**Kick-off: radio-controlled model research submarine**

Schools, science centres and model clubs keep asking our catalogue desk for a model submarine that really dives. They want to show buoyancy and steering in a pool, with a boat that looks like a research submarine at work: deck, tower, viewing ports and working lights. We expect to sell 120 a year.

What it has to do:

- Dive to 2 m in pools and fresh ponds, sealed to IP68.
- Go from floating to submerged within 30 seconds, then hang still, within 5 degrees of level, while a class watches.
- Reach 0.7 m/s, go astern, and still answer the helm when creeping.
- Run for an hour on a charge, on a 12 V supply, at 15 W in normal running.
- Come up by itself if the radio signal is lost, the battery runs low or water gets in.

What it has to fit:

- Our four-channel 40 MHz transmitter. Its receivers and servos run on 5 V.
- Our carrying case, 600 x 150 x 350 mm high inside, with nothing taken off the boat.
- One pupil's arms: no more than 4 kg dry.
- A plain bench, where it must stand upright without a cradle.

Teachers will open it for charging, so that must go by hand, without tools. It will lie in the sun beside the pool and then go into cold water, anywhere from 5 to 35 °C.

The catalogue price should be about €1,900, which leaves €900 for parts and bought-in work. There is €3,000 for tooling in all, so look hard at what can be had from stock or made without it. We assemble in our own shop. Processes and suppliers are open.

The designer's answer:

**What two metres of water asks**

At 2 m the water presses with 0.02 MPa. That is little for the walls, but every opening has to hold it for an hour. Hanging still is the harder demand: weight and displacement must agree within grams, and their centres must stand above each other.

**Water ballast, and where to put it**

A boat that dives on its planes alone needs no tank, but it rises when it stops, so it can't hang still. I need water ballast.

A piston tank of 250 ml and 50 mm bore has a stroke of 127 mm, and its spindle needs as much again. That is 254 mm of the 298 mm between stern plate and bow bulkhead. A film bag in a printed nylon tank takes 105 mm. Its middle lies 161 mm ahead of the hull's seam, close to the estimated centre of buoyancy at 160 mm, so filling it hardly changes the trim.

A reversible roller pump fills it. One turn moves 19.6 mm² of hose bore over about 100 mm, or 2 ml, less what the rollers take up. At 300 rpm I expect about 0.5 l/min. The rollers leave 2.4 mm for two 1.5 mm hose walls, a squeeze of a fifth, so the pump needs no valve.

**One stock pipe as the pressure hull**

Battery, tray and tank stack up to 84 mm, and the tank is 53 mm wide. That doesn't fit a 90 mm pipe. A 125 mm pipe would displace 0.92 litres more over its 334 mm, and the ballast to match would bring the boat to 4.5 kg. So the hull is 110 mm PVC pipe with a 3 mm wall, bored to 105 mm at both ends. It needs no tooling.

If the whole wall were as thin as the 2.2 mm under the strake grooves, a long tube would buckle at 2 x 3,000 x (2.2/107)³/0.86 = 0.06 MPa, three times the load. Only small spots are thinner, down to 1.5 mm under the bollard pegs.

**Opening it by hand**

A hull split lengthwise would need nearly 900 mm of seal. A round stern plate needs 330 mm: one 3 mm O-ring, squeezed by a fifth. Screws round the plate would need a tool, so three lugs turn 20 degrees behind a glued PVC ring. The lugs stand at uneven angles, and the plate goes in only one way. The whole rack comes out with it. Its ribs are 95 mm across and pass the ring's 96 mm bore, and a funnel in the bulkhead catches the nose pin.

**Weight low, and a flat foot**

The keel is sand-cast iron, about 0.7 kg, with 2 degrees of draft and a flat sole 210 x 55 mm. The centre of gravity is estimated at 14 mm under the hull's axis, or 49 mm above the bench, so the boat tips only past atan(27.5/49) = 29 degrees. In the sun the PVC grows about 0.4 mm more than the iron over the keel's length. A 1.2 mm bed of elastic sealant takes that up. The keel's screws go into a cemented lug, not through the hull.

The battery is ten nickel-metal hydride cells, 550 g. A lighter lithium pack would gain nothing, as the saved weight would return as ballast. Eleven 15 g steel discs on three screws trim each boat; the screws take from none to 24.

**Pushing and steering through one ring**

The motor drives directly at 4,100 rpm. With 28 mm of pitch the propeller would advance 1.9 m/s without slip, which leaves ample slip at 0.7 m/s. The motor gives 11 mN m, or 34 at stall.

A fixed ring with a blade behind it would put the blade where the stern plane crosses the centreline. So ring and rudder are one piece, and its hinge passes through the propeller's middle. It turns the whole wash, which helps when creeping.

An open ring would let a small finger reach the blades. So bars close its aft end, and a cage on the tail cone covers the blades from ahead, as the ring slips on over them. No gap is wider than 4 mm, too narrow for a child's fingertip. At full throw one side of the ring's fore edge swings back level with the blades, so the cage has a rim round their tips, which leaves 3.4 mm to the ring. A 38 mm propeller would leave the rim under half a millimetre of wall. The propeller is therefore 36 mm, which at the same speed of turning gives about a fifth less thrust.

If the wash at 1.9 m/s struck ring and blades square on, 1.8 kPa on 35 cm² would give 6.3 N, and at 22 mm 0.14 N m. A standard 0.4 N m servo gives 0.4 x 17/13 = 0.52 N m through the linkage. The stern plane needs at most 0.11 N m by the same working, and gets 0.4 x 26/13 = 0.8 N m.

**Through the stern plate**

The 4 mm stainless shaft runs in a bronze bush behind a greased lip seal. A dog bone between two slotted cups carries the drive to a tail shaft in two more bushes, so the tail cone comes off without aligning anything. A collar takes the thrust ahead and the aft cup the thrust astern, each on a nylon washer. Two 2 mm pushrods slide through O-ring glands, and short links take up the swing of the arms.

**Coming up by itself**

The dive board is to hold the fuse, the 5 V supply, the pump's bridge and a controller that watches signal, battery and two leak probes. A full bag presses a microswitch that opens the pump's lead, and a diode still lets the pump empty it. Each motor has its own resettable fuse, so a stall leaves the radio alive. The three power plugs differ, so that a wrong one closes no circuit. The leads of lamps and aerial have loops, so that the rack can be drawn before they are unplugged.

**Looks without moulds**

A mould for the 329 mm deck alone would use up the tooling money. Deck, tail cone, fins and rudder are sintered in nylon. The dry bow is printed in dense resin, as are tower and hatch for their smooth skin. Ribs and strakes are laser-cut, lamps and bollards turned, and rails bent from nickel silver wire. Servos, pump motor and switches are catalogue items.

**Building and servicing**

1. Glue ring, bulkhead and bow into the pipe, then fit keel, deck, tower and rails.
2. Fit seals, glands, motor and servos to the stern plate.
3. Thread the rack onto four M4 rods and slide in the battery.
4. Screw on the tail, hang rudder and plane, and couple the rods.
5. Plug in lamps and aerial, slide the stern home, twist, and trim in a tank.

For charging, the user twists the stern out and unplugs the battery. Rudder and plane come off with a screwdriver.

**Check against the brief**

- Case: met, at 534 x 130 x 298 mm with camera, strakes and aerial, in 600 x 150 x 350 mm.
- 4 kg: met by estimate, 3.59 kg dry. The drop weight still to come takes the place of other ballast, as the boat must float at its 3.74 litres.
- Standing on a bench: met, with the flat sole and 29 degrees to tipping.
- Looks: met as drawn, with deck, tower, three viewing ports, two bow lamps and a beacon. The lights' supply waits for the board's circuit.
- 2 m and IP68: to be tested. Mast, aerial socket and lamp leads pass the hull in glue or potting, which is my main worry.
- 12 V, 15 W and one hour: met on nominal capacity, 28.8 Wh/15 W = 1.9 h. The draw is to be tested.
- 0.7 m/s, going astern and creeping: to be tested. The lip seal's friction and the guards' drag are unknown.
- Submerged in 30 seconds: to be tested. About 150 ml at 0.5 l/min takes 18 s.
- Hanging still, level within 5 degrees: to be tested, with the trim weights in hand and the pump to correct the depth.
- Coming up by itself: not yet met, and then to be tested. Pump, probes and board are laid out, but the board's circuit and the controller's program are still to be worked out. With a full bag the boat is about 100 g heavy, so a dead pump or a blown main fuse leaves it on the bottom. In a leak another 60 ml or so can lie in the bilge, 6 mm deep over its 298 mm, before the probes feel it. Before release it needs a drop weight, not yet drawn, worth well over 160 g under water, that lets go when the current fails or the bag doesn't empty, and a pin, pulled before each dive, that holds the weight while the boat is switched off. The weight's holder, its current and the new trim are to be worked out.
- Opening by hand: met in layout; the O-ring's grip, which also keeps the lock shut, is to be tested.
- Transmitter: met, with four channels for rudder, plane, speed and diving. Receiver and servos are 5 V types, but their supply waits for the board's circuit. Range under water is to be tested.
- 5 to 35 °C: to be tested.
- €1,900, €900 and €3,000: not costed. Stock pipe, printing and standard servos serve them, but parts, bought-in work and the keel's pattern must be priced for 120 boats a year before release.

Other points stay open. A stalled servo bends the pushrods' threads to about 310 MPa at mid travel and 600 MPa at full throw, so the rods must be ordered cold-drawn to a yield point above that, or the servos' force limited, and a stall there is still to be tested. Rudder and plane have no stops of their own; the transmitter's end points limit them until stops are drawn. Past 33 degrees the ring's bars would meet the cage. The plane's horn clears the ring by only about 1 mm at full throw, which has yet to be set against the scatter of both prints. On a warm motor the propeller's fuse holds about 0.85 A against 0.7 A in running. On a cold one it is sure to trip only at 2.2 A, above the 1.9 A of a stall, so that is to be tested too; if it doesn't trip, the boat needs a speed controller that cuts the current at a stall, which the 10 A one isn't specified to do. The ring can still pinch a small finger as it swings, so the main switch, in the stern plate behind the flood slot in the tail's belly, must be off before anyone handles the stern. That isn't enough, as the hand goes to the stern to reach it: the ring's gap needs a guard, or its servo a limit on the force, neither yet designed. The guards cost thrust, so speed and helm are to be tested with them.

design.py (build123d, millimetres) builds the pieces and their assembly, and ends with product, the parts list, where each made piece names the folder of its shop programs. Its other words: bodies: what moves as one, the first standing still; joins: how the copies of a body hold; joints: a tree, each at 0 in the pose drawn; stops: copies that meet at the end of a range; loops: pins that close a linkage; cables: drawn only; order: each copy with the way it comes from, and how far; show: about six seconds of the product at work; yearly: how many are made in a year; spec: the ratings, loads, sizes and flows of such a product; drives: what moves each axis. Part 1 of 4:

FILE: design.py
"""Radio-controlled model of a research submersible, with a steering nozzle, a stern plane and a ballast pump.

The boat's frame: x runs forward from the ring seam, y to port, z up from the hull's axis.
A size that ends in _X, _Y or _Z is a place in that frame; a pair of them is from and to, or two places.
"""

from math import cos, hypot, pi, radians, sin, sqrt, tan

from build123d import *


GLUE = 0.1  # bond line
PRESS = 0.03  # interference of pressed metal parts
PRINT_PLAY = 0.3  # on the diameter of a printed hole that something runs in or is lined up in
LEAD_IN = 0.5
SIDES = (-1, 1)  # starboard, port
M3, M3_CLEAR, M2_5, M2_5_CLEAR = 3, 3.4, 2.5, 2.8
FLAT_HEADS = {3: (6.72, 2), 4: (8.96, 2.5)}  # ISO 10642: head and key

# ---- Pressure hull
HULL_D, HULL_WALL, HULL_L = 110, 3, 337
HULL_R, BORE_D = HULL_D / 2, HULL_D - 2 * HULL_WALL
BOW_FLANGE = 3
PIPE_L = HULL_L - BOW_FLANGE
SEAT_D, SEAT_L = 105, 16  # both ends are bored true, wide enough to clean up any stock bore (103 to 104.3) and leave a shoulder
GROOVE_DEPTH = 0.8  # grooves that locate the strakes, the lifting eye and the keel lug
STRAKE_X, STRAKE_Y, STRAKE_T = (21, 306), 65, 3
STRAKE_RAKE, STRAKE_TONGUE = 5, 4  # how far the outer edge and the tongue stop short of each end
STRAKE_DIP = 4  # degrees under the axis
KEEL_X, KEEL_W = (64, 274), 55
KEEL_TAPER, KEEL_END_W, KEEL_DRAFT = 12, 24, 2
KEEL_BED = 1.2  # elastic sealant, which takes up the casting's scatter and lets the pipe grow in the sun
KEEL_LUG, KEEL_LUG_PLAY, KEEL_SCREW_PITCH = (70, 12, 6), 0.4, 46  # cemented to the pipe, so that no screw pierces the hull
AXIS_Z = 63  # from the keel's sole to the hull's axis

# ---- Bow
DOME_R, DOME_H, DOME_WALL = 48, 22, 3
DOME_X = HULL_L + DOME_H - DOME_R  # centre of the sphere
BOW_SCREW_Y = 46
BOW_SPIGOT_D, BOW_SPIGOT_L, DOME_ROOM_R = SEAT_D - PRINT_PLAY, 8, 38
BOW_KEY = (2, 4)  # length without its round end, and width: it clocks the bow in a notch of the pipe, under the foredeck
BIG_PORT_D, BIG_PANE_D = 21, 15
SMALL_PORT_D, SMALL_PANE_D = 16, 11
SMALL_PORT_YAW, SMALL_PORT_DIP = 27, 17
PORT_H, PORT_SPIGOT, PANE_T = 3.5, 2, 2
FRAME_WIRE, FRAME_CORNER = 1.5, 14
FRAME_X, FRAME_Y, FRAME_Z = 374, 45, -9
STRUT_Y, STRUT_Z = 16, -43
WIRE_SOCKET = 5  # depth of the holes that wire ends are glued into
LAMP_D, LAMP_L, LAMP_BODY_D, LAMP_X = 7.5, 14, 5.5, 351
LAMP_TAIL = (3.8, 7)  # diameter at the tip of the taper that the leads are potted in, and how far the tip lies behind the lamp's origin
CAMERA_D, CAMERA_L, CAMERA_BODY_D = 14, 14, 12
LENS_D, LENS_T = 6, 1
HANGER_L, HANGER_Z, HANGER_DEPTH = 6, 5.5, 3  # the pin, its place along the camera, and how deep it sits
CAMERA_BAR_L = 36  # passes through the camera, and bears on the front of both uprights
LAMP_DROP, BRACKET_Z, BRACKET_LAP, BRACKET_BEND = 6.5, 2.9, 6, 2  # a lamp's axis under the frame; its bracket's place along it, soldered lap and bend
LED_H, LED_PITCH = 5.2, 2.54  # a 3 mm LED
POTTING_D, POTTING_L = 3, 8  # plugs that seal the leads into lamps, bow and mast
LAMP_ROOMS = [(4, LAMP_L - LENS_T - LED_H), (3.4, 1.6), (POTTING_D, -LAMP_TAIL[1])]  # diameter and floor of the bores for the LED, its legs and its leads

# ---- Deck and tower
DECK_X, DECK_Z, DECK_HALF = (45, 276), 56.5, 26.5
DECK_DRAFT, DECK_WALL = 12, 2
BULWARK_X, BULWARK_Z, BULWARK_RAMP, BULWARK_W = (74, 240), 62.5, 5, 4.5
BULWARK_CORNER = 3  # inside and outside, at the swelling, where the bulwark holds the legs of the tower rails
BULWARK_HOLES_X, FORE_VENT_X, VENT_D = (82, 233), 298, 1.6
FORE_X, FORE_Z, FORE_HALF, FORE_EDGE = 291, 64, 22, 4.5
NOSE_X, NOSE_Z = 374, 22
PANEL_HALF, PANEL_H, PANEL_END = 11, 0.8, 345
TOWER_X, TOWER_Z, TOWER_R, TOWER_WALL = 152, 79, 24, 2
TOWER_BLEND, DECK_BLEND = 2.5, 3  # where the tower runs into the deck, and the deck into the hull
BLEND_SINK = 0.9  # the blend meets the hull at an angle, as a feather edge would not print
TOWER_LIP = 0.6  # the tower's blend ends on a lip as thick as resin needs
BULGE_R, FLANGE_R, FLANGE_T = 38.5, 27.3, 3
LIMBER_D = 3  # the tower floods and drains at its foot
HATCH_R, HATCH_T, HATCH_STEP_R, HATCH_DOME_R, HATCH_H = 24.3, 2.4, 20.5, 18.5, 13
HATCH_GRIP, HATCH_GRIP_X = (1.6, 5), 15  # thickness and width of the lug that it is lifted by, and its place from the centre
HINGE_PIN = (1.5, 12)  # diameter, length
HATCH_HINGE = (-26, 2.6)  # from the tower's centre and top
MAST_X, MAST_Y, MAST_Z = 126, 13, (49.5, 114)
MAST_D = 4
MAST_WALL = (MAST_D - POTTING_D) / 2
MAST_ROOM_D, MAST_ROOM_DEPTH = 3.3, 5  # its top is bored out to clear the LED's legs, which get a turn of polyimide tape
BEACON_D, BEACON_COLLAR_H, BEACON_GLASS_H, BEACON_LAP = 6, 4.5, 5.5, 2.5
BEACON_LEAD, BEACON_LEAD_X = 0.8, 0.6  # the lamps' leads, and their place in the potting
AERIAL_D, AERIAL_Z, AERIAL_EDGE = 1.2, 235, 0.3
SOCKET_Z, SOCKET_DEPTH = 86, 8

# ---- Deck fittings
RAIL_WIRE, RAIL_BEND = 1.8, 3
BOW_RAIL_X, BOW_RAIL_HALF, BOW_RAIL_Z = (286, 380), 18, 80
BOW_RAIL_KNEE = (7.5, 10.5)  # run and rise of its sloping ends
BOW_POSTS_X, BOW_POST_LEAN, NOSE_POST_LEAN = (320, 352), 8, 34
POST_KNEE, POST_FOOT = 1.5, 4  # above and below the foredeck
TOWER_RAIL_R, TOWER_RAIL_Z, TOWER_RAIL_ANGLE, TOWER_RAIL_FOOT = 35, 77.5, 45, 57.5
BOLLARD_X, BOLLARD_D, BOLLARD_H = (52, 281), 6, 14
BOLLARD_BAR = (3, 18, 7.5)  # diameter, length, height
BOLLARD_PEG, BOLLARD_SEAT = (4, 2.9), 1.5  # diameter and length, and the blind hole for it in the pipe
FAIRLEAD_X, FAIRLEAD_Y = (61, 256), 22.5
FAIRLEAD_L, FAIRLEAD_H, FAIRLEAD_T = 18, 6, 3
FAIRLEAD_PEG = (1.8, 2.5, 5)  # diameter, length and place
FAIRLEAD_SLOT = 3  # the aft peg's hole places a fairlead; the fore peg's slot lines it up and takes the scatter of both prints
GRILLE_X, NOSE_GRILLE_X, CONE_GRILLE_X = (75, 217), 358, -15
GRILLE_D, GRILLE_T, GRILLE_PROUD = 10, 1.7, 0.2
EYE_X = (9, 307)
EYE_L, EYE_H, EYE_T, EYE_HOLE, EYE_TAB = 15, 8, 2.5, 2.6, 9

# ---- Tail
SEAM_GAP, CONE_L, CONE_TIP_R, CONE_WALL = 0.5, 95, 5.5, 2
CONE_ARC = (CONE_L**2 + (HULL_R - CONE_TIP_R) ** 2) / (2 * (HULL_R - CONE_TIP_R))  # the ogive is tangent to the hull
FIN_T, FIN_Z, FIN_ROOT_Z = 3, 60.5, 24.5
FIN_LEAD_X, STABILISER_LEAD_X = (-62, -80), (-59, -81)  # leading edges, at root and tip
FIN_TAB_X = (-78, -64)
RUDDER_X, RUDDER_CHORD, RUDDER_NOSE, RUDDER_THROW = -112, 22, 6, 30
LUG_D, LUG_T = 12, 4
NOZZLE_X, NOZZLE_D, NOZZLE_BORE = (-14, 11), (44.5, 47), 41.5  # from the rudder's axis; aft and fore
PLANE_X, PLANE_HALF, PLANE_CHORD, PLANE_NOSE, PLANE_THROW = -130, 62, 21, 3.4, 20
NOTCH_R = 27.5
HINGE_LUG = (3.5, 7)  # width, diameter
PIVOT_D, PIVOT_L, END_PLAY = 3, 3.8, 0.3
PIVOT_TAP_DEPTH = 5.7
PROP_D, PROP_PITCH, PROP_BLADES = 36, 28, 3
PROP_HUB = (8, -5, 7)  # diameter, and its ends from the blades' middle
CAGE_GAP, CAGE_BAR = 4, 1.2  # the bars ahead of the propeller and behind it, which keep a child's fingers off the blades
CAGE_X, NOZZLE_BAR_DEPTH = (5.8, 7.8), 2.2  # the fore bars' ends, from the blades' middle, and the depth of those in the nozzle
CAGE_RIM = [(39.8, -1), (39.6, 2.5), (38.2, 5.8), (36.8, 7.8)], [(37.1, -1), (37.1, 2.5), (34.4, 7.8)]  # within a 40 mm ball, as the nozzle swings round it
CAGE_WEB = (2, 8.2, 10.5, -90)  # thickness, inner edge's radius, and the root's outer radius and place in the cone
STERN_TUBE = (11, -60)  # diameter and fore end
GUARD_D, GUARD_BORE, GUARD_X = 14.6, 11.6, -16  # a sleeve that holds the dog bone in line for coupling, and keeps fingers off it
FLOOD_SLOT, FLOOD_X = (38, 22), -35  # in the belly; a straight finger reaches the main switch through it

# ---- Stern plate and bayonet
PLATE_SPIGOT, PLATE_FLANGE = (103.6, 10), (107, 2)  # diameter, and how far each reaches aft
PLATE_RECESS_D, PLUG_D = 90, SEAT_D - 0.3
WET_X, DRY_X = 2, 20  # the plate's two faces
SEAL_BORE, SEAL_CORD, SEAL_X = 99.5, 3, 5.5
SEAL_GROOVE = (2.4, 4)  # for a 3 mm O-ring after ISO 3601: depth from the bore, width
RING_T, RING_BORE, RING_NOTCH_R, BAYONET_PLAY = 5, 96, 50.6, 0.2
RING_LEAD_IN, RING_PIN = 0.8, (2, 5)  # both faces lead the rack and the lugs in; a dowel clocks the ring to the keel
NECK_D, BAYONET_D = 95.4, 100.4
BAYONET_ANGLES, BAYONET_LUG, LOCK_TWIST = (90, 200, 340), 16, 20  # degrees
STOP_PIN, STOP_PIN_R = (4, 20, 0.5), 49.4  # a spring pin after ISO 13337: diameter, length, wall
CONE_SCREW_X, CONE_SCREW_ANGLES, CONE_TAP_DEPTH = -6, (-55, 0, 55), 11
GLAND_THREAD, SWITCH_THREAD = (8, 1, 18), (12, 0.75, 12)  # diameter, pitch, length
GLAND_HEX, GLAND_HEAD = 13, 4
GLAND_NOSE, GLAND_BUSH, ROD_SEAL_ROOM = (9, 5), (6, 3), (4.5, 3.8)  # diameter, length
BARB_D, BARB_END, INTAKE_BORE = 5.8, 30, 4
SMALL_CORD, FACE_SEAL_DEPTH, FACE_SEAL_W = 1.5, 1.15, 2
SWITCH_Z, PROBE_Z = -32, -44.5
SWITCH_HOLE, SWITCH_PANEL, SWITCH_ROOM = 12.2, 6, 20  # the mounting of 12 mm panel switches, and room for a tube spanner
SWITCH_DEPTH, SWITCH_TAB, SWITCH_NUT = 18, 5, (14, 3)
BULKHEAD_D, BULKHEAD_T = SEAT_D - GLUE, SEAT_L - BOW_SPIGOT_L
BULKHEAD_LEAD_IN, BULKHEAD_FUNNEL = 4, 60  # width and angle: it catches the nose pin 7.5 off centre, and the rack's nose can hang 4.8 low
NOSE_PIN_D, NOSE_PIN_POINT = 8, (1, 8)  # the point's tip and length
BULKHEAD_WINDOW_D, BULKHEAD_WINDOW_R, BULKHEAD_DRAIN_D = 36, 29, 8

# ---- Propeller drive
SHAFT_D, SHAFT_PLAY, SHAFT_EDGE = 4, 0.06, 0.4
SHAFT_SEAT = (SHAFT_D - 0.01, 8)  # diameter and length: a close fit in the coupling, so that the set screw can't push it off centre
PROP_SEAT, PROP_PIN_X = 10, 4.3  # how far the shaft enters the hub, and the pin's place from the blades' middle
PROP_PIN = (1.5, 8, 0.3)  # a spring pin after ISO 8752, which drives ahead and astern
BUSH = (6, 8, 8, 1)  # diameter and length of the body, and of the flange
HOUSING_D, HOUSING_FLANGE, HOUSING_X = 16, 20, (-5, 23)
LIP_SEAL = (11, 6)  # diameter, length
MOTOR_X, MOTOR_D, MOTOR_L, MOTOR_SCREW_Y = 48, 27.7, 37.8, 8  # size 385
MOTOR_SHAFT, MOTOR_BOSS = (2.3, 12), (10, 2)  # diameter, length
MOTOR_TAB = (9.1, 5)  # place and length of its terminals
FUSE_DISC, FUSE_LEG, FUSE_PITCH = (11.5, 3), (0.5, 11), 5.1  # a resettable fuse: diameter and thickness; its legs, from the disc's centre
PROP_FUSE_DISC = (8.9, 3)  # the propeller motor's, of the 30 V series
COUPLING_X, COUPLING_D, COUPLING_L, COUPLING_SCREWS = 27.5, 10, 17, (4, 13)
CUP_X, CUP_D, CUP_L, CUP_HUB = -7, 10, 15, 7
CUP_SOCKET, CUP_SLOT = (6.2, 7), (2.5, 6)  # width, depth
CUP_LEAD_IN = 1
BALL_D, DOG_WAIST, DOG_EAR, DOG_FLOAT = 5.9, 4, (10, 2.3, 4), 0.5
COLLAR_D, COLLAR_L, THRUST_WASHER, SHAFT_FLOAT = 10, 6, 0.8, 0.1
SET_SCREW = 3

# ---- Servos, linkages and dive board
ROD_D, ROD_Y, ROD_Z, ROD_BORE = 2, 17, -26, 2.1
ROD_THREAD, ROD_THREAD_CUT, ROD_TAP_DEPTH = 4.5, 7.5, 5.3  # as screwed in, as cut, and in the rod end
ROD_END = (5, 11, 2.5)  # square, length, pivot from the tip
LINK_L, LINK_W, LINK_T, LINK_HOLE, LINK_PLAY = 18, 6, 1.5, 3, 0.1
LINK_THREAD, LINK_THREAD_L = 2, 5  # of the link screws and the pivot screws
LINK_CORE, HORN_T = 1.6, 4  # the threads in rudder and stern plane are drawn as printed, at their core; the tap opens them to M2
HORN_KNEE = (6.5, 11.5)  # fore and aft edge of the stern plane's horn at half its depth, behind the hinge
LINK_HEAD, LINK_SCREW_RELIEF, LINK_SCREW_SLOT = (5, 1.6), (1.4, 1), (1, 0.8)  # across, along
SERVO_X, SERVO_ARM = 60, 13
SERVO_CASE, SERVO_EARS, SERVO_HOLES = (40.4, 20), (54.5, 2.5), (49.5, 10)  # the standard size of RC servos
SERVO_AXIS, SERVO_UP, SERVO_DOWN, SERVO_HORN = 10.1, 10, 26.7, 17  # from the case's end, and from the ears' seat
SERVO_LEAD_NOTCH = (3, 5)  # depth and width: the lead and its strain relief pass the pocket's end
CARRIER_WALL, CARRIER_INSIDE, CARRIER_SCREWS = 4, 15, (9, 19)
CARRIER_FLOAT = 0.3  # each way, so that the motor lines itself up with the shaft before the carrier is screwed tight
CARRIER_WING = (40, 100, 43, 7)  # aft and fore end, half its width, thickness
BOARD, BOARD_CORNER, BOARD_X, BOARD_Z = (72, 39, 1.6), 2, 64, 18.5
BOARD_HOLES, BOARD_HOLE_D = (65, 33.6), 2.4
POWER_PLUGS = {"battery": (23, 13.5), "switch": (-21, 13.5), "speed controller": (11, 13.5)}  # from the board's middle
SMALL_PLUGS = {"pump": (31.5, 5), "leak probe": (-31.5, -7), "lamp": (-31.5, 3)}
RADIO_PLUG = (31.5, -6)
POWER_PITCH, POWER_PLUG_H, SMALL_PITCH, SMALL_PLUG_H = 3.96, 16.5, 2.5, 9.8  # JST VH and XH
BATTERY_PLUG, BATTERY_PITCH = (10.2, 5.2, 17), 5  # XT30, mated
# No two power plugs are alike: the battery's fits no other socket, and the switch's has its pins two pitches apart, so a wrong plug closes no circuit.
POWER_PINS = {"battery": (BATTERY_PITCH, 1.8), "switch": (2 * POWER_PITCH, 1.7), "speed controller": (POWER_PITCH, 1.7)}  # distance and hole

# ---- Rack
RACK_R, RIB_T, RIB_X = 47.5, 3, (101, 244, 306)
TIE_ROD_D, TIE_ROD_L, TIE_ROD_DEPTH, TIE_ROD_AT = 4, 305, 10, (33, 28)
RIB_NOTCH = (30, 10)  # at the top, where the leads of beacon and aerial lie when the rack is drawn
SPACER = (6, 0.9)  # diameter, wall
TRAY_Z, TRAY_T, TRAY_HALF, TRAY_TAB, SLOT_PLAY = -18.5, 2, 41, (27, 39), 0.2
SKID_ANGLES, SKID_H, SKID_T, SKID_TONGUE = (50, 130, 230, 310), 5, 3, (3.5, 2.4)  # flush with the ribs; the tongues' length and height
SKID_HOLE = (4, 4)  # in the stern plate: diameter, depth
BATTERY, BATTERY_X, BATTERY_PLAY = (47, 23.5, 215), RIB_X[0], 0.5  # two rows of five sub-C cells
BATTERY_STOP = (6, 6.8, 20, 9)  # thickness, width of the bar, and diameters of its boss and its eyes
BATTERY_PAD = (24, 10, 3)  # the bow bulkhead squeezes it by a third, and so holds the pack against its stop
PROBE_NOTCH = (9, 2.6)  # under the battery, for the fore leak probe's leads
STRAP, STRAP_X = (4.8, 1.2), 216
BAG, BAG_FILM, BAG_CORNERS = (50, 56, 104), 0.4, (8, 24.5)  # corners below and above
ELBOW_Y, ELBOW_BEND, ELBOW_BARB, ELBOW_ROOT_Y = -17.5, 3, 7.5, -12
BAG_X, BAG_Y = 213, 5  # its fore end; the bag lies at the centre of buoyancy
TANK_WALL, TANK_PLAY, TANK_MOUTH = 1.2, 0.2, 4  # the bag's rounded end stands out of the mouth
TANK_PEG, TANK_PEGS_X = (4, 1.8), (125, 195)
TANK_WINDOW, TANK_SHELF = (28, 24), (34, 15, 2)  # the full bag bulges through the window against the switch on the shelf
BAG_SWITCH_X, BAG_SWITCH_Z = 190, 11
MICRO_CASE, MICRO_FOOT, MICRO_HOLES = (19.8, 10.2, 6.4), 2.9, (2.35, 9.5)  # a 20 x 10 microswitch; its holes' height over the foot, diameter and pitch
MICRO_HINGE, MICRO_LEVER, MICRO_LIFT, MICRO_TRAVEL = (-8.6, 7.6), (16, 0.3, 3.6), 12.5, 10.5
MICRO_TAB, MICRO_TABS_X = (0.5, 6.4, 3.2), (-8, 0.8, 8)  # common, normally open, normally closed
DIODE, DIODE_LEG = (5.2, 9.2), (1.2, 3.6)  # DO-201: diameter and length; its legs are bent down
RECEIVER, RECEIVER_AT = (40, 13, 25), (162, -29)
AERIAL_PLUG = (3.5, 4, 8)  # diameter, height, and place along the receiver
SPEED_CONTROLLER, SPEED_CONTROLLER_AT = (36, 8, 24), (124, 36)
PITCH_CONTROLLER, PITCH_CONTROLLER_AT = (26, 7, 18), (120, -29)

# ---- Trim
# Dived, the boat displaces 3741 ml at x = 159.4. It weighs 3588 g with wires and paint, at x = 159.4 and 14 under the axis: it hangs level with 150 of the bag's 250 ml.
# Each boat is trimmed in a tank with 15 g weights, from 165 g less to 195 g more; one moved from stern to bow trims it by 3 degrees.
WEIGHT_D, WEIGHT_T, WEIGHT_HOLE = 25, 4, 4.5
FORE_WEIGHTS_AT, FORE_WEIGHTS, AFT_WEIGHTS = (32, -11), (5, 2), 4  # how many: starboard and port, and on the battery stop
TRIM_SCREW, TRIM_HEAD, TRIM_HEAD_SINK = (4, 40), (7, 2.8), 3  # threaded to the head, for none to eight weights; across flats and height
FOAM_R, FOAM_T, FOAM_Z, FOAM_SLICES = PLATE_RECESS_D / 2 - 2 * GLUE, 20, 6, 2

# ---- Ballast pump
PUMP_AT, PUMP_R, PUMP_OPEN = (10, 10), 26, 18
PUMP_H, PUMP_FLOOR, TRACK_R = 23, 5, 20
PUMP_POST, ROLLER_ROOM_R = 4, 18.2
PUMP_PILOT, PUMP_SCREW_HEAD, PUMP_SCREW_SEAT = 12.1, 6, 2
COVER_T, COVER_TAP_DEPTH = 2, 7
HOSE_D, HOSE_BORE, HOSE_BEND, HOSE_STOP = 8, 5, 14, (11, 2)
HOSE_PINCH = 2.4  # between roller and track: both walls are squeezed by a fifth
ROLLER_D, ROLLER_L, ROLLER_PIN, ROLLERS = 11, 12, (4, 16), 3
ROTOR_D, ROTOR_T, ROTOR_HUB, ROTOR_GAP = 33, 5, (12.4, 12.5), 0.5
GEARBOX_D, GEARBOX_L, GEAR_OFFSET, GEAR_RING = 37, 22, -7, 31  # a 37 mm gear motor, with six M3 on a ring
GEAR_CAN, GEAR_SHAFT, GEAR_FLAT, GEAR_BOSS = (34.5, 30.8), (6, 21), (5.5, 12), (12, 6)  # across, along
GEAR_TAB_R = 11

BOTTOM = (Align.CENTER, Align.CENTER, Align.MIN)
TOP = (Align.CENTER, Align.CENTER, Align.MAX)
FORWARD, AFT = Rot(0, 90, 0), Rot(0, -90, 0)  # lay a piece's z along the boat
TO_PORT, TO_STARBOARD, DOWN = Rot(-90, 0, 0), Rot(90, 0, 0), Rot(180, 0, 0)


def half_section(outside, inside=()):
    """The section of a turned piece about z. Both outlines are (diameter, z) and rise in z; without an inside it is solid."""
    inside = inside or [(0, outside[0][1]), (0, outside[-1][1])]
    with BuildSketch(Plane.XZ) as section:
        Polygon(*[(d / 2, z) for d, z in [*outside, *inside[::-1]]], align=None)
    return section.sketch


def bar(d, length, edge=0.3):
    """The outline of a plain round with both edges broken."""
    return [(d - 2 * edge, 0), (d, edge), (d, length - edge), (d - 2 * edge, length)]


def radial(d, z):
    """The place on a turned piece's side, at diameter d, where a cross hole or set screw goes in from +y."""
    return Pos(0, d / 2, z) * TO_PORT


def bent_wire(corners, radii):
    """The centre line of a wire that is bent at each corner to its radius."""
    points = [Vector(*corner) for corner in corners]
    with BuildLine() as path:
        start = points[0]
        for before, corner, after, radius in zip(points, points[1:], points[2:], radii):
            way_in, way_out = (corner - before).normalized(), (after - corner).normalized()
            setback = radius * tan(radians(way_in.get_angle(way_out)) / 2)
            if (corner - way_in * setback - start).length > 0.001:
                Line(start, corner - way_in * setback)
            TangentArc(corner - way_in * setback, start := corner + way_out * setback, tangent=way_in)
        Line(start, points[-1])
    return path.wire()


def wire_section(path, d, bore=0):
    with BuildSketch(Plane(path @ 0, z_dir=path % 0)) as section:
        Circle(d / 2)
        if bore:
            Circle(bore / 2, mode=Mode.SUBTRACT)
    return section.sketch


def cone_radius(x):
    return HULL_R - CONE_ARC + sqrt(CONE_ARC**2 - x**2)


def ogive(inset=0.0, length=CONE_L):
    """Half the tail cone's outline, in x and y."""
    with BuildSketch() as outline:
        with Locations((0, HULL_R - CONE_ARC)):
            Circle(CONE_ARC - inset)
        Rectangle(length, HULL_D, align=(Align.MAX, Align.MIN), mode=Mode.INTERSECT)
    return outline.sketch


# ================================================================ Pressure hull
PIPE_BORE = [(SEAT_D + 1.2, 0), (SEAT_D, 1.6), (SEAT_D, SEAT_L), (BORE_D, SEAT_L),
             (BORE_D, PIPE_L - SEAT_L), (SEAT_D, PIPE_L - SEAT_L), (SEAT_D, PIPE_L - LEAD_IN), (SEAT_D + 2 * LEAD_IN, PIPE_L)]
MAST_HOLES = [(MAST_X, side * MAST_Y) for side in SIDES]
STRAKES = [Rot(X=turn) * Pos(sum(STRAKE_X) / 2, HULL_R, 0) for turn in (180 + STRAKE_DIP, -STRAKE_DIP)]
STRAKE_GROOVE = (STRAKE_X[1] - STRAKE_X[0] - 2 * STRAKE_TONGUE + STRAKE_T + 1, STRAKE_T + 2 * GLUE)
EYE_GROOVE = (EYE_TAB + EYE_T + 1, EYE_T + 2 * GLUE)
KEEL_MID, KEEL_WEB = sum(KEEL_X) / 2, AXIS_Z - HULL_R + GROOVE_DEPTH - KEEL_LUG[2]  # the web is the iron left under the lug
KEEL_GROOVE, KEEL_POCKET = ([size + play for size in KEEL_LUG[:2]] for play in (2 * GLUE, KEEL_LUG_PLAY))
KEEL_HOLES, HEAD_SINK = [Pos(side * KEEL_SCREW_PITCH / 2, 0) * DOWN for side in SIDES], 0.1  # the heads lie just inside the sole
KEEL_COUNTERSINK = FLAT_HEADS[M3][0] + 2 * HEAD_SINK
KEY_NOTCH = (2 * BOW_KEY[0] + BOW_KEY[1], BOW_KEY[1] + 2 * GLUE)  # a slot, half of it in the pipe's end
RING_X = SEAT_L - RING_T
RING_DOWEL = Pos(RING_X + RING_T / 2, 0, -HULL_R) * DOWN


def make_hull_pipe():
    with BuildPart() as pipe:
        revolve(FORWARD * half_section([(HULL_D, 0), (HULL_D, PIPE_L)], PIPE_BORE), Axis.X)
        for place in STRAKES:
            with BuildSketch(place * TO_PORT):
                SlotOverall(*STRAKE_GROOVE)
            extrude(amount=-GROOVE_DEPTH, mode=Mode.SUBTRACT)
        with BuildSketch(Plane.XY.offset(HULL_R)):
            with Locations((EYE_X[0], 0)):
                SlotOverall(*EYE_GROOVE)
        extrude(amount=-GROOVE_DEPTH, mode=Mode.SUBTRACT)
        with Locations(Pos(Z=HULL_R)), Locations(*MAST_HOLES):  # mast and aerial socket are potted in these
            Hole(MAST_D / 2 + GLUE, 10)
        with Locations(*[(x, 0, HULL_R) for x in BOLLARD_X]):
            Hole(BOLLARD_PEG[0] / 2 + GLUE / 2, BOLLARD_SEAT)
        with BuildSketch(Plane.XY.offset(HULL_R)):
            with Locations((PIPE_L, 0)):
                SlotOverall(*KEY_NOTCH)
        extrude(amount=-HULL_WALL, mode=Mode.SUBTRACT)
        with BuildSketch(Plane.XY.offset(-HULL_R)):
            with Locations((KEEL_MID, 0)):
                SlotOverall(*KEEL_GROOVE)
        extrude(amount=GROOVE_DEPTH, mode=Mode.SUBTRACT)
        with Locations(RING_DOWEL):
            Hole((RING_PIN[0] + GLUE) / 2, HULL_WALL)
    return pipe.part


def make_strake():
    half, tongue = (STRAKE_X[1] - STRAKE_X[0]) / 2, STRAKE_X[1] - STRAKE_X[0] - 2 * STRAKE_TONGUE
    width = STRAKE_Y - HULL_R
    with BuildPart() as strake:
        with BuildSketch() as outline:
            Polygon((-half, 0), (half, 0), (half - STRAKE_RAKE, width), (STRAKE_RAKE - half, width), align=None)
            fillet(outline.vertices().group_by(Axis.Y)[-1], 3)
            Rectangle(tongue, GROOVE_DEPTH, align=(Align.CENTER, Align.MAX))
        extrude(amount=STRAKE_T)
    return strake.part


def keel_plan():
    half = (KEEL_X[1] - KEEL_X[0]) / 2
    side = [(half, KEEL_END_W / 2), (half - KEEL_TAPER, KEEL_W / 2), (KEEL_TAPER - half, KEEL_W / 2), (-half, KEEL_END_W / 2)]
    with BuildSketch() as plan:
        Polygon(*side, *[(x, -y) for x, y in side[::-1]], align=None)
        fillet(plan.vertices(), 10)
    return plan.sketch


def keel_casting():
    with BuildPart() as casting:
        extrude(keel_plan(), amount=20, taper=KEEL_DRAFT)
        with Locations((0, 0, AXIS_Z)):
            Cylinder(HULL_R + KEEL_BED, HULL_L, rotation=(0, 90, 0), mode=Mode.SUBTRACT)
    return casting.part


def make_keel():
    """Solid iron ballast, which keeps the boat upright. Its pocket sits on the lug, which places it and sets the bed's thickness."""
    with BuildPart() as keel:
        add(keel_casting())
        with BuildSketch(Plane.XY.offset(KEEL_WEB)):
            SlotOverall(*KEEL_POCKET)
        extrude(amount=KEEL_LUG[2], mode=Mode.SUBTRACT)
        with Locations(*KEEL_HOLES):
            CounterSinkHole(M3_CLEAR / 2, KEEL_COUNTERSINK / 2, KEEL_WEB, 90)
    return keel.part


def make_keel_lug():
    with BuildPart() as lug:
        with BuildSketch():
            SlotOverall(*KEEL_LUG[:2])
            with GridLocations(KEEL_SCREW_PITCH, 0, 2, 1):
                Circle(M3 / 2, mode=Mode.SUBTRACT)
        extrude(amount=KEEL_LUG[2])
    return lug.part


def make_keel_bed():
    with BuildPart() as bed:
        extrude(keel_plan(), amount=20, taper=KEEL_DRAFT)
        with Locations((0, 0, AXIS_Z)):
            Cylinder(HULL_R + KEEL_BED, HULL_L, rotation=(0, 90, 0), mode=Mode.INTERSECT)
            Cylinder(HULL_R, HULL_L, rotation=(0, 90, 0), mode=Mode.SUBTRACT)
        with BuildSketch():
            SlotOverall(*KEEL_POCKET)
        extrude(amount=20, mode=Mode.SUBTRACT)
    return bed.part


# ================================================================ Bow
def port_seat(d):
    """From the dome's centre to the flat that a porthole's rim sits on."""
    return round(sqrt(DOME_R**2 - (d / 2) ** 2), 1) + 0.6


BIG_PORT = Pos(DOME_X, 0, 0) * FORWARD * Pos(Z=port_seat(BIG_PORT_D))
SMALL_PORTS = [Pos(DOME_X, 0, 0) * Rot(Z=side * SMALL_PORT_YAW) * Rot(Y=90 + SMALL_PORT_DIP) * Pos(Z=port_seat(SMALL_PORT_D)) for side in SIDES]
FRAME_FEET = [(side * y, z) for y, z in ((FRAME_Y, FRAME_Z), (STRUT_Y, STRUT_Z)) for side in SIDES]
LAMP_AXES = [(side * FRAME_Y, FRAME_Z - LAMP_DROP) for side in SIDES]


def make_bow():
    spigot_x = PIPE_L - BOW_SPIGOT_L
    with BuildPart() as bow:
        revolve(FORWARD * half_section([(BOW_SPIGOT_D - 2, spigot_x), (BOW_SPIGOT_D, spigot_x + 1), (BOW_SPIGOT_D, PIPE_L), (HULL_D, PIPE_L),
                                        (HULL_D, HULL_L)]), Axis.X)
        fillet(bow.edges().group_by(Axis.X)[-1], 1.2)
        with BuildSketch():
            with Locations((DOME_X, 0)):
                Circle(DOME_R)
            with Locations((PIPE_L, 0)):
                Rectangle(DOME_R, DOME_R, align=Align.MIN, mode=Mode.INTERSECT)
        revolve(axis=Axis.X)
        with BuildSketch():  # the dry room inside
            with Locations((DOME_X, 0)):
                Circle(DOME_R - DOME_WALL)
            with Locations((spigot_x, 0)):
                Rectangle(DOME_R, DOME_ROOM_R, align=Align.MIN, mode=Mode.INTERSECT)
        revolve(axis=Axis.X, mode=Mode.SUBTRACT)
        for place, d, pane in [(BIG_PORT, BIG_PORT_D, BIG_PANE_D), *[(place, SMALL_PORT_D, SMALL_PANE_D) for place in SMALL_PORTS]]:
            with Locations(place):
                Cylinder(d / 2 + 0.3, DOME_WALL - 0.5, align=TOP)
                Cylinder(d / 2 + 0.3, 3, align=BOTTOM, mode=Mode.SUBTRACT)
                Hole(pane / 2 + 1 + GLUE, 6)
        with Locations(Plane.YZ.offset(HULL_L)):
            with Locations(*[(side * BOW_SCREW_Y, 0) for side in SIDES]):
                Hole(M3_CLEAR / 2, BOW_FLANGE + BOW_SPIGOT_L)
            with Locations(*FRAME_FEET):
                Hole(FRAME_WIRE / 2 + GLUE, WIRE_SOCKET)
            with Locations(*LAMP_AXES):  # the lamps' leads are potted in these
                Hole(POTTING_D / 2, BOW_FLANGE + BOW_SPIGOT_L)
        with BuildSketch(Plane.XY.offset(BOW_SPIGOT_D / 2 - 1)):
            with Locations((PIPE_L, 0)):
                SlotOverall(KEY_NOTCH[0] - 2 * GLUE, BOW_KEY[1])
                Rectangle(KEY_NOTCH[0], BOW_KEY[1], align=(Align.MAX, Align.CENTER), mode=Mode.INTERSECT)
        extrude(amount=HULL_R - GLUE - BOW_SPIGOT_D / 2 + 1)
    return bow.part


def port_rim_outline(d, pane):
    """Outside and inside of a rim; the pane is bedded on its ledge."""
    outside = [(pane + 1.4, -PORT_SPIGOT), (pane + 2, 0.3 - PORT_SPIGOT), (pane + 2, 0), (d, 0), (d, PORT_H - 0.5), (d - 1, PORT_H)]
    return outside, [(pane - 2, -PORT_SPIGOT), (pane - 2, 0.5), (pane + 2 * GLUE, 0.5), (pane + 2 * GLUE, PORT_H - 0.3), (pane + 0.8, PORT_H)]


def make_large_port_rim():
    with BuildPart() as rim:
        revolve(half_section(*port_rim_outline(BIG_PORT_D, BIG_PANE_D)), Axis.Z)
    return rim.part


def make_small_port_rim():
    with BuildPart() as rim:
        revolve(half_section(*port_rim_outline(SMALL_PORT_D, SMALL_PANE_D)), Axis.Z)
    return rim.part


def make_large_pane():
    with BuildPart() as pane:
        Cylinder(BIG_PANE_D / 2, PANE_T, align=BOTTOM)
    return pane.part


def make_small_pane():
    with BuildPart() as pane:
        Cylinder(SMALL_PANE_D / 2, PANE_T, align=BOTTOM)
    return pane.part


FRAME_SIDE = [(HULL_L - WIRE_SOCKET, FRAME_Y, FRAME_Z), (FRAME_X - FRAME_CORNER, FRAME_Y, FRAME_Z), (FRAME_X, FRAME_Y - FRAME_CORNER, FRAME_Z)]
BOW_FRAME = [(x, -y, z) for x, y, z in FRAME_SIDE] + FRAME_SIDE[::-1], [RAIL_BEND] * 4
STRUT_SIDE = [(HULL_L - WIRE_SOCKET, STRUT_Y, STRUT_Z), (FRAME_X - FRAME_CORNER, STRUT_Y, STRUT_Z), (FRAME_X, STRUT_Y, STRUT_Z + FRAME_CORNER),
              (FRAME_X, STRUT_Y, FRAME_Z - FRAME_WIRE)]
FRAME_STRUT = [(x, -y, z) for x, y, z in STRUT_SIDE] + STRUT_SIDE[::-1], [RAIL_BEND] * 6


def make_bow_frame():
    path = bent_wire(*BOW_FRAME)
    with BuildPart() as frame:
        sweep(wire_section(path, FRAME_WIRE), path)
    return frame.part


def make_frame_strut():
    path = bent_wire(*FRAME_STRUT)
    with BuildPart() as strut:
        sweep(wire_section(path, FRAME_WIRE), path)
    return strut.part


LAMP_OUTLINE = [(LAMP_TAIL[0], -LAMP_TAIL[1]), (LAMP_BODY_D, 1.5), (LAMP_BODY_D, LAMP_L - 5), (LAMP_D, LAMP_L - 3), (LAMP_D, LAMP_L)]
CAMERA_OUTLINE = [(CAMERA_BODY_D - 2, 0), (CAMERA_BODY_D, 1), (CAMERA_BODY_D, CAMERA_L - 4), (CAMERA_D, CAMERA_L - 3), (CAMERA_D, CAMERA_L)]


HANGER_SEAT = Pos(-CAMERA_BODY_D / 2, 0, HANGER_Z) * AFT
CAMERA_BAR_SEAT = radial(CAMERA_BODY_D, HANGER_Z + FRAME_WIRE)
BRACKET_SEAT = Pos(-LAMP_BODY_D / 2, 0, BRACKET_Z) * AFT
LAMP_BRACKET = [(-BRACKET_BEND - BRACKET_LAP, 0, -FRAME_WIRE), (0, 0, -FRAME_WIRE), (0, 0, -LAMP_DROP - LAMP_BODY_D / 2)], [BRACKET_BEND]


def make_bow_lamp():
    """The glued lens seals its front, and the potting its tail."""
    with BuildPart() as lamp:
        revolve(half_section(LAMP_OUTLINE), Axis.Z)
        with Locations((0, 0, LAMP_L)):
            Hole(LENS_D / 2 + GLUE, LENS_T)
            for d, floor in LAMP_ROOMS:
                Hole(d / 2, LAMP_L - floor)
        with Locations(BRACKET_SEAT):
            Hole(FRAME_WIRE / 2 + GLUE / 2, LAMP_BODY_D)
    return lamp.part


def make_lamp_bracket():
    """One leg is soldered along the frame, the other passes right through the lamp. Its origin is on the frame's centre line."""
    path = bent_wire(*LAMP_BRACKET)
    with BuildPart() as bracket:
        sweep(wire_section(path, FRAME_WIRE), path)
    return bracket.part


def make_camera():
    with BuildPart() as camera:
        revolve(half_section(CAMERA_OUTLINE), Axis.Z)
        with Locations((0, 0, CAMERA_L)):
            Hole(LENS_D / 2 + GLUE, LENS_T)
        with Locations(HANGER_SEAT):
            Hole(FRAME_WIRE / 2 + GLUE / 2, HANGER_DEPTH)
        with Locations(CAMERA_BAR_SEAT):
            Hole(FRAME_WIRE / 2 + GLUE / 2, CAMERA_BODY_D)
    return camera.part


def make_camera_bar():
    with BuildPart() as wire:
        Cylinder(FRAME_WIRE / 2, CAMERA_BAR_L, align=BOTTOM)
    return wire.part


def make_lens():
    with BuildPart() as lens:
        Cylinder(LENS_D / 2, LENS_T, align=BOTTOM)
    return lens.part


def make_hanger():
    with BuildPart() as hanger:
        Cylinder(FRAME_WIRE / 2, HANGER_L, align=BOTTOM)
    return hanger.part


# ================================================================ Deck, tower and rails
def leaning_post(lean):
    """Corners and bend of a post that stands upright in the foredeck and leans along x to the rail. Its origin is on the rail's centre line."""
    way = Vector(sin(radians(lean)), 0, cos(radians(lean)))
    knee = way * ((FORE_Z + POST_KNEE - BOW_RAIL_Z) / way.Z)
    return [(knee.X, 0, FORE_Z - POST_FOOT - BOW_RAIL_Z), tuple(knee), tuple(way * (-RAIL_WIRE / 2))], [RAIL_BEND]


BOW_POST, NOSE_POST = leaning_post(BOW_POST_LEAN), leaning_post(NOSE_POST_LEAN)
BOW_POSTS = [Pos(x, side * BOW_RAIL_HALF, BOW_RAIL_Z) * Rot(Z=side * 90) for x in BOW_POSTS_X for side in SIDES]
RAIL_NOSE = Pos(BOW_RAIL_X[1], 0, BOW_RAIL_Z)
BOW_RAIL_FOOT = DECK_Z - 4
RAIL_SIDE = [(BOW_RAIL_X[0], BOW_RAIL_HALF, BOW_RAIL_FOOT), (BOW_RAIL_X[0], BOW_RAIL_HALF, BOW_RAIL_Z - BOW_RAIL_KNEE[1]),
             (BOW_RAIL_X[0] + BOW_RAIL_KNEE[0], BOW_RAIL_HALF, BOW_RAIL_Z), (BOW_RAIL_X[1], BOW_RAIL_HALF, BOW_RAIL_Z)]
BOW_RAIL = [(x, -y, z) for x, y, z in RAIL_SIDE] + RAIL_SIDE[::-1], [RAIL_BEND] * 2 + [BOW_RAIL_HALF] * 2 + [RAIL_BEND] * 2
RAIL_LEG = Vector(TOWER_RAIL_R, -RAIL_BEND).rotate(Axis.Z, 90 - TOWER_RAIL_ANGLE)  # one bend's radius past the arc's end
TOWER_RAIL = [(RAIL_LEG.X, RAIL_LEG.Y, TOWER_RAIL_FOOT), (RAIL_LEG.X, RAIL_LEG.Y, TOWER_RAIL_Z), (0, TOWER_RAIL_R / cos(radians(TOWER_RAIL_ANGLE)), TOWER_RAIL_Z),
              (-RAIL_LEG.X, RAIL_LEG.Y, TOWER_RAIL_Z), (-RAIL_LEG.X, RAIL_LEG.Y, TOWER_RAIL_FOOT)], [RAIL_BEND, TOWER_RAIL_R, RAIL_BEND]
TOWER_POST_L = TOWER_RAIL_Z - RAIL_WIRE / 2 - TOWER_RAIL_FOOT
FAIRLEADS = [Pos(x, side * FAIRLEAD_Y, DECK_Z) for x in FAIRLEAD_X for side in SIDES]


def deck_plan(z, inset=0.0, x=DECK_X):
    """The main deck's outline at height z: its sides lean in, and swell round the tower."""
    lean = (DECK_Z - z) * tan(radians(DECK_DRAFT))
    with BuildSketch(Plane.XY.offset(z)) as plan:
        with Locations((sum(x) / 2, 0)):
            Rectangle(x[1] - x[0], 2 * (DECK_HALF + lean - inset))
        with Locations((TOWER_X, 0)):
            Circle(BULGE_R + lean / 3 - inset)
        fillet([corner for corner in plan.vertices() if abs(corner.X - TOWER_X) < BULGE_R], BULWARK_CORNER)
    return plan.sketch


def fore_plan(z, x, inset=0.0):
    with BuildSketch(Plane.XY.offset(z)) as plan:
        with Locations((x, 0)):
            Rectangle(NOSE_X - FORE_HALF - x, 2 * (FORE_HALF - inset), align=(Align.MIN, Align.CENTER))
        with Locations((NOSE_X - FORE_HALF, 0)):
            Circle(FORE_HALF - inset)
    return plan.sketch

def make_deck():
    skirt_z, shoulder, saddle = 34, DECK_HALF - FORE_HALF, HULL_R + GLUE / 2
    with BuildPart() as main_deck:
        loft([deck_plan(skirt_z), deck_plan(BULWARK_Z)], ruled=True)
        fillet(main_deck.edges().group_by(Axis.Z)[-1], 1.5)
        well = (DECK_X[0] - 1, DECK_X[1] + 1)
        extrude(deck_plan(DECK_Z, BULWARK_W + 1.2, well), amount=BULWARK_Z - DECK_Z, mode=Mode.SUBTRACT)
        with BuildSketch(Plane.XZ):  # the bulwarks run out in ramps
            for x, end, way in zip(BULWARK_X, well, (1, -1)):
                Polygon((end, DECK_Z), (x, DECK_Z), (x + way * BULWARK_RAMP, BULWARK_Z), (end, BULWARK_Z), align=None)
        extrude(amount=HULL_R, both=True, mode=Mode.SUBTRACT)
    with BuildPart() as shoulders:
        for x, half in ((DECK_X[1], DECK_HALF), (DECK_X[1] + shoulder, FORE_HALF)):
            with BuildSketch(Plane.YZ.offset(x)):
                foot = half + (DECK_Z - skirt_z) * tan(radians(DECK_DRAFT)) * (half == DECK_HALF)
                Polygon((-foot, skirt_z), (foot, skirt_z), (half, DECK_Z), (-half, DECK_Z), align=None)
        loft(ruled=True)
    with BuildPart() as foredeck:
        extrude(fore_plan(NOSE_Z, DECK_X[1] + shoulder), amount=FORE_Z - NOSE_Z)
        fillet(foredeck.edges().group_by(Axis.Z)[-1].sort_by(Axis.X)[1:], FORE_EDGE)
        with BuildSketch(Plane.XY.offset(FORE_Z)):
            with Locations(((FORE_X + PANEL_END) / 2, 0)):
                RectangleRounded(PANEL_END - FORE_X, 2 * PANEL_HALF, 3)
        extrude(amount=PANEL_H, taper=50)
        with BuildSketch(Plane.XZ):  # the step up from the main deck
            Polygon((DECK_X[1], DECK_Z), (FORE_X - 2, DECK_Z), (FORE_X + 3, FORE_Z + 2), (DECK_X[1], FORE_Z + 2), align=None)
        extrude(amount=HULL_R, both=True, mode=Mode.SUBTRACT)
        extrude(fore_plan(NOSE_Z, FORE_X + 5, DECK_WALL), amount=FORE_Z - NOSE_Z - 3 * DECK_WALL, mode=Mode.SUBTRACT)  # floods from below
        extrude(fore_plan(NOSE_Z, FORE_X + 5, 4 * DECK_WALL), amount=FORE_Z - NOSE_Z - DECK_WALL, mode=Mode.SUBTRACT)
    with BuildPart() as deck:
        add([main_deck.part, shoulders.part, foredeck.part])
        with Locations(FORWARD):  # its sides run into the hull, which is cut away below
            Cylinder(saddle - BLEND_SINK, HULL_L + GLUE, align=BOTTOM)
        seam = [edge for edge in deck.edges() if abs(hypot(edge.center().Y, edge.center().Z) - saddle + BLEND_SINK) < 0.01 and edge.center().Z > skirt_z]
        fillet([edge for edge in seam if abs(edge.center().Y) > FORE_HALF - 1], DECK_BLEND)
        with BuildSketch(Plane.XZ):  # the deck runs out onto the hull
            Polygon((DECK_X[0], DECK_Z - 0.7), (DECK_X[0] + 3.5, DECK_Z), (DECK_X[0], DECK_Z), align=None)
        extrude(amount=HULL_R, both=True, mode=Mode.SUBTRACT)
        with Locations((TOWER_X, 0, DECK_Z)):  # pilot for the tower
            Cone(TOWER_R - TOWER_WALL - GLUE, TOWER_R - TOWER_WALL - GLUE - 0.2, 3, align=BOTTOM)
            Cylinder(TOWER_R - 2 * TOWER_WALL, 3, align=BOTTOM, mode=Mode.SUBTRACT)
            Box(2 * TOWER_R, LIMBER_D + 1, 3, align=BOTTOM, mode=Mode.SUBTRACT)
        with Locations(FORWARD):  # saddle on the pipe and the dome
            Cylinder(saddle, HULL_L + GLUE, align=BOTTOM, mode=Mode.SUBTRACT)
        with Locations(Pos(DOME_X, 0, 0) * FORWARD):
            Sphere(DOME_R + GLUE, mode=Mode.SUBTRACT)
        with Locations(Pos(Z=FORE_Z + PANEL_H)):
            with Locations(*[(x, 0) for x in GRILLE_X]):
                Hole(GRILLE_D / 2 + GLUE, 15)
            with Locations(*[(x, 0) for x in BOLLARD_X]):
                Hole(BOLLARD_PEG[0] / 2 + GLUE, 15)
            with Locations(*MAST_HOLES):
                Hole(MAST_D / 2 + GLUE, 15)
            with Locations((FORE_VENT_X, 0), *[(x, side * (DECK_HALF - 3.5)) for x in BULWARK_HOLES_X for side in SIDES]):
                Hole(VENT_D / 2, 6)
        with Locations((NOSE_GRILLE_X, 0, FORE_Z)):
            CounterBoreHole(GRILLE_D / 2 - 1, GRILLE_D / 2 + GLUE, GRILLE_T - 3 * GRILLE_PROUD, 4)
        with Locations((EYE_X[1], 0, FORE_Z + PANEL_H)):
            Box(EYE_TAB + 4 * GLUE, EYE_T + 2 * GLUE, GROOVE_DEPTH, align=TOP, mode=Mode.SUBTRACT)
        with BuildSketch(*FAIRLEADS):
            with Locations((-FAIRLEAD_PEG[2], 0)):
                Circle(FAIRLEAD_PEG[0] / 2 + GLUE)
            with Locations((FAIRLEAD_PEG[2], 0)):
                SlotOverall(FAIRLEAD_SLOT, FAIRLEAD_PEG[0] + 2 * GLUE)
        extrude(amount=-FAIRLEAD_PEG[1] - 0.3, mode=Mode.SUBTRACT)
        feet = [Pos(BOW_RAIL_X[0], side * BOW_RAIL_HALF, BOW_RAIL_FOOT) for side in SIDES]
        feet += [Pos(TOWER_X + x, side * y, TOWER_RAIL_FOOT) for x, y in ((-RAIL_LEG.X, RAIL_LEG.Y), (0, TOWER_RAIL_R), (RAIL_LEG.X, RAIL_LEG.Y)) for side in SIDES]
        feet += [place * Pos(*post[0][0]) for place, post in [*[(place, BOW_POST) for place in BOW_POSTS], (RAIL_NOSE, NOSE_POST)]]
        with Locations(*feet):
            Cylinder(RAIL_WIRE / 2 + GLUE, 10, align=BOTTOM, mode=Mode.SUBTRACT)
    return deck.part


def make_tower():
    """Its origin is the middle of its top."""
    height, ears = TOWER_Z - DECK_Z, [(x - TOWER_X, y) for x, y in MAST_HOLES]
    with BuildPart() as tower:
        with BuildSketch() as flange:
            Circle(FLANGE_R)
            with Locations(*ears):  # these steady the mast and the aerial
                Circle(MAST_D / 2 + 1.8)
            fillet([corner for corner in flange.vertices() if abs(hypot(corner.X, corner.Y) - FLANGE_R) < 0.01 and corner.X < 0], 2)
        extrude(amount=-FLANGE_T)
        fillet(tower.edges().filter_by(Plane.XY), 0.8)
        Cylinder(TOWER_R, height, align=TOP)
        with BuildSketch(Plane.XZ):  # its foot
            with Locations((TOWER_R, -height)):
                Rectangle(TOWER_BLEND - 0.5, TOWER_BLEND + TOWER_LIP, align=Align.MIN)
                with Locations((TOWER_BLEND, TOWER_BLEND + TOWER_LIP)):
                    Circle(TOWER_BLEND, mode=Mode.SUBTRACT)
        revolve(axis=Axis.Z)
        Hole(TOWER_R - TOWER_WALL, height)
        with Locations(*ears):
            Hole(MAST_D / 2 + GLUE, FLANGE_T)
        for side in SIDES:  # the hatch's hinge
            with BuildSketch(Plane.XZ.offset(side * 4.2)):
                with Locations(HATCH_HINGE):
                    Circle(2.2)
                    with Locations((0.5, 0)):
                        Rectangle(2.4, 4, align=(Align.CENTER, Align.MAX))
                    Circle(HINGE_PIN[0] / 2 + GLUE, mode=Mode.SUBTRACT)
            extrude(amount=1, both=True)
        with Locations(*[Pos(x * TOWER_R, 0, 1 - height) * FORWARD for x in (-1, 1)]):
            Cylinder(LIMBER_D / 2, 2 * TOWER_BLEND + 1, mode=Mode.SUBTRACT)
    return tower.part


def make_hatch():
    step = HATCH_T + 0.8
    crown = HATCH_H - HATCH_T + 2  # the dome is half an ellipse, whose centre lies just above the rim's underside
    with BuildPart() as hatch:
        spigot = 2 * (TOWER_R - TOWER_WALL - GLUE)
        revolve(half_section([(spigot - 1, -2), (spigot, -1.5), (spigot, 0), (2 * HATCH_R, 0), (2 * HATCH_R, HATCH_T - 0.5), (2 * HATCH_R - 1, HATCH_T),
                              (2 * HATCH_STEP_R + 1, HATCH_T), (2 * HATCH_STEP_R, step)]), Axis.Z)
        for wall, floor, mode in ((0, HATCH_T, Mode.ADD), (TOWER_WALL, -2, Mode.SUBTRACT)):
            with BuildSketch(Plane.XZ):
                with Locations((0, HATCH_H - crown)):
                    Ellipse(HATCH_DOME_R + 0.5 - wall, crown - wall)
                with Locations((0, floor)):
                    Rectangle(HATCH_R, 2 * HATCH_H, align=Align.MIN, mode=Mode.INTERSECT)
            revolve(axis=Axis.Z, mode=mode)
        with BuildSketch(Plane.XZ):  # hinge tongue
            with Locations(HATCH_HINGE):
                Circle(2.2)
                Rectangle(8, 3, align=(Align.MIN, Align.CENTER))
                Circle(HINGE_PIN[0] / 2 + GLUE, mode=Mode.SUBTRACT)
        extrude(amount=3, both=True)
        with Locations((HATCH_R + 0.7, 0, 0)):  # catch
            Box(5, 8, HATCH_T, align=BOTTOM)
        with BuildSketch(Plane.YZ.offset(HATCH_GRIP_X)) as grip:
            with Locations((0, HATCH_H - 1)):
                Rectangle(HATCH_GRIP[1], HATCH_GRIP[1] + 0.5, align=(Align.CENTER, Align.MAX))
            fillet(grip.vertices().group_by(Axis.Y)[-1], 1.5)
        extrude(amount=HATCH_GRIP[0] / 2, both=True)
        with Locations(*[Pos(HATCH_HINGE[0], side * 4.3, HATCH_HINGE[1]) for side in SIDES]):
            Box(4.8, 2.6, 8, mode=Mode.SUBTRACT)
        with Locations((-3, 0, HATCH_H)):  # lets the air out
            Hole(VENT_D / 2, 4)
    return hatch.part


def make_bow_rail():
    path = bent_wire(*BOW_RAIL)
    with BuildPart() as rail:
        sweep(wire_section(path, RAIL_WIRE), path)
    return rail.part


def make_tower_rail():
    path = bent_wire(*TOWER_RAIL)
    with BuildPart() as rail:
        sweep(wire_section(path, RAIL_WIRE), path)
    return rail.part


def make_bow_post():
    path = bent_wire(*BOW_POST)
    with BuildPart() as post:
        sweep(wire_section(path, RAIL_WIRE), path)
    return post.part


def make_nose_post():
    path = bent_wire(*NOSE_POST)
    with BuildPart() as post:
        sweep(wire_section(path, RAIL_WIRE), path)
    return post.part


def make_tower_post():
    with BuildPart() as post:
        Cylinder(RAIL_WIRE / 2, TOWER_POST_L, align=BOTTOM)
    return post.part


BOLLARD_OUTLINE = [(BOLLARD_PEG[0] - 0.6, -BOLLARD_PEG[1]), (BOLLARD_PEG[0], 0.3 - BOLLARD_PEG[1]), (BOLLARD_PEG[0], 0), (BOLLARD_D, 0),
                   (BOLLARD_D, BOLLARD_H - 0.4), (BOLLARD_D - 0.8, BOLLARD_H)]


def make_bollard():
    with BuildPart() as bollard:
        revolve(half_section(BOLLARD_OUTLINE), Axis.Z)
        with Locations(radial(BOLLARD_D, BOLLARD_BAR[2])):
            Hole(BOLLARD_BAR[0] / 2 + GLUE / 2, BOLLARD_D)
    return bollard.part


def make_fairlead():
    half = FAIRLEAD_L / 2
    with BuildPart() as fairlead:
        with BuildSketch(Plane.XZ) as horns:
            Polygon((-half, 0), (half, 0), (half, 1.2), (half - 2, 2), (half - 4.5, FAIRLEAD_H), (4.5 - half, FAIRLEAD_H), (2 - half, 2), (-half, 1.2), align=None)
            fillet(horns.vertices().group_by(Axis.Y)[-1], 3)
            with Locations((0, 2.8)):
                SlotOverall(8, 3, mode=Mode.SUBTRACT)
                Rectangle(2.6, FAIRLEAD_H, align=(Align.CENTER, Align.MIN), mode=Mode.SUBTRACT)
        extrude(amount=FAIRLEAD_T / 2, both=True)
        with GridLocations(2 * FAIRLEAD_PEG[2], 0, 2, 1):
            Cylinder(FAIRLEAD_PEG[0] / 2, FAIRLEAD_PEG[1], align=TOP)
    return fairlead.part


def make_grille():
    with BuildPart() as grille:
        Cylinder(GRILLE_D / 2, GRILLE_T, align=BOTTOM)
        with BuildSketch():
            with GridLocations(0, 1.5, 1, 5):
                Rectangle(GRILLE_D, 0.7)
            Circle(GRILLE_D / 2 - 1, mode=Mode.INTERSECT)
        extrude(amount=GRILLE_T, mode=Mode.SUBTRACT)
    return grille.part


def make_lifting_eye():
    with BuildPart() as eye:
        with BuildSketch() as outline:
            Polygon((-EYE_L / 2, 0), (EYE_L / 2, 0), (EYE_L / 2, 1), (2.8, EYE_H), (-2.8, EYE_H), (-EYE_L / 2, 1), align=None)
            fillet(outline.vertices().group_by(Axis.Y)[-1], 4)
            Rectangle(EYE_TAB, GROOVE_DEPTH, align=(Align.CENTER, Align.MAX))
            with Locations((0, EYE_H / 2)):
                Circle(EYE_HOLE / 2, mode=Mode.SUBTRACT)
        extrude(amount=EYE_T)
    return eye.part


MAST_L = MAST_Z[1] - MAST_Z[0]


def make_mast():
    with BuildPart() as mast:
        Cylinder(MAST_D / 2, MAST_L, align=BOTTOM)
        with Locations((0, 0, MAST_L)):
            CounterBoreHole(MAST_D / 2 - MAST_WALL, MAST_ROOM_D / 2, MAST_ROOM_DEPTH, MAST_L)
    return mast.part


SOCKET_L = SOCKET_Z - MAST_Z[0]
BEACON_COLLAR = bar(BEACON_D, BEACON_COLLAR_H, 0.2), [(MAST_D + GLUE, 0), (MAST_D + GLUE, BEACON_COLLAR_H)]
BEACON_GLASS = bar(BEACON_D, BEACON_GLASS_H, 0.2), [(3.1, 0), (3.1, BEACON_GLASS_H)]
BEACON_CAP = [(2.6, -0.8), (3, -0.6), (3, 0), (BEACON_D, 0), (BEACON_D, 0.7), (BEACON_D - 2.4, 1.8)]


def make_beacon_collar():
    with BuildPart() as collar:
        revolve(half_section(*BEACON_COLLAR), Axis.Z)
    return collar.part


def make_beacon_glass():
    with BuildPart() as glass:
        revolve(half_section(*BEACON_GLASS), Axis.Z)
    return glass.part


def make_beacon_cap():
    with BuildPart() as cap:
        revolve(half_section(BEACON_CAP), Axis.Z)
    return cap.part


def make_aerial_socket():
    with BuildPart() as socket:
        revolve(half_section(bar(MAST_D, SOCKET_L)), Axis.Z)
        with Locations((0, 0, SOCKET_L)):
            Hole(AERIAL_D / 2 + GLUE / 2, SOCKET_DEPTH)
    return socket.part


def make_aerial():
    with BuildPart() as aerial:
        revolve(half_section(bar(AERIAL_D, AERIAL_Z - SOCKET_Z + SOCKET_DEPTH, AERIAL_EDGE)), Axis.Z)
    return aerial.part


# ================================================================ Tail
CONE_GRILLE = Pos(CONE_GRILLE_X, 0, cone_radius(CONE_GRILLE_X)) * Rot(Y=-7.5)
CONE_SCREWS = [Rot(X=angle) * Pos(CONE_SCREW_X, 0, 0.2 - cone_radius(CONE_SCREW_X)) * DOWN for angle in CONE_SCREW_ANGLES]  # underneath
ROD_PLACES = [(side * ROD_Y, ROD_Z) for side in SIDES]


def cage_rings(radius, count, x):
    """Sections of the bars round the propeller's axis, outward from a radius and one gap apart. x is from and to."""
    starts = [radius + CAGE_GAP + n * (CAGE_GAP + CAGE_BAR) for n in range(count)]
    return [FORWARD * half_section([(2 * (start + CAGE_BAR), end) for end in x], [(2 * start, end) for end in x]) for start in starts]
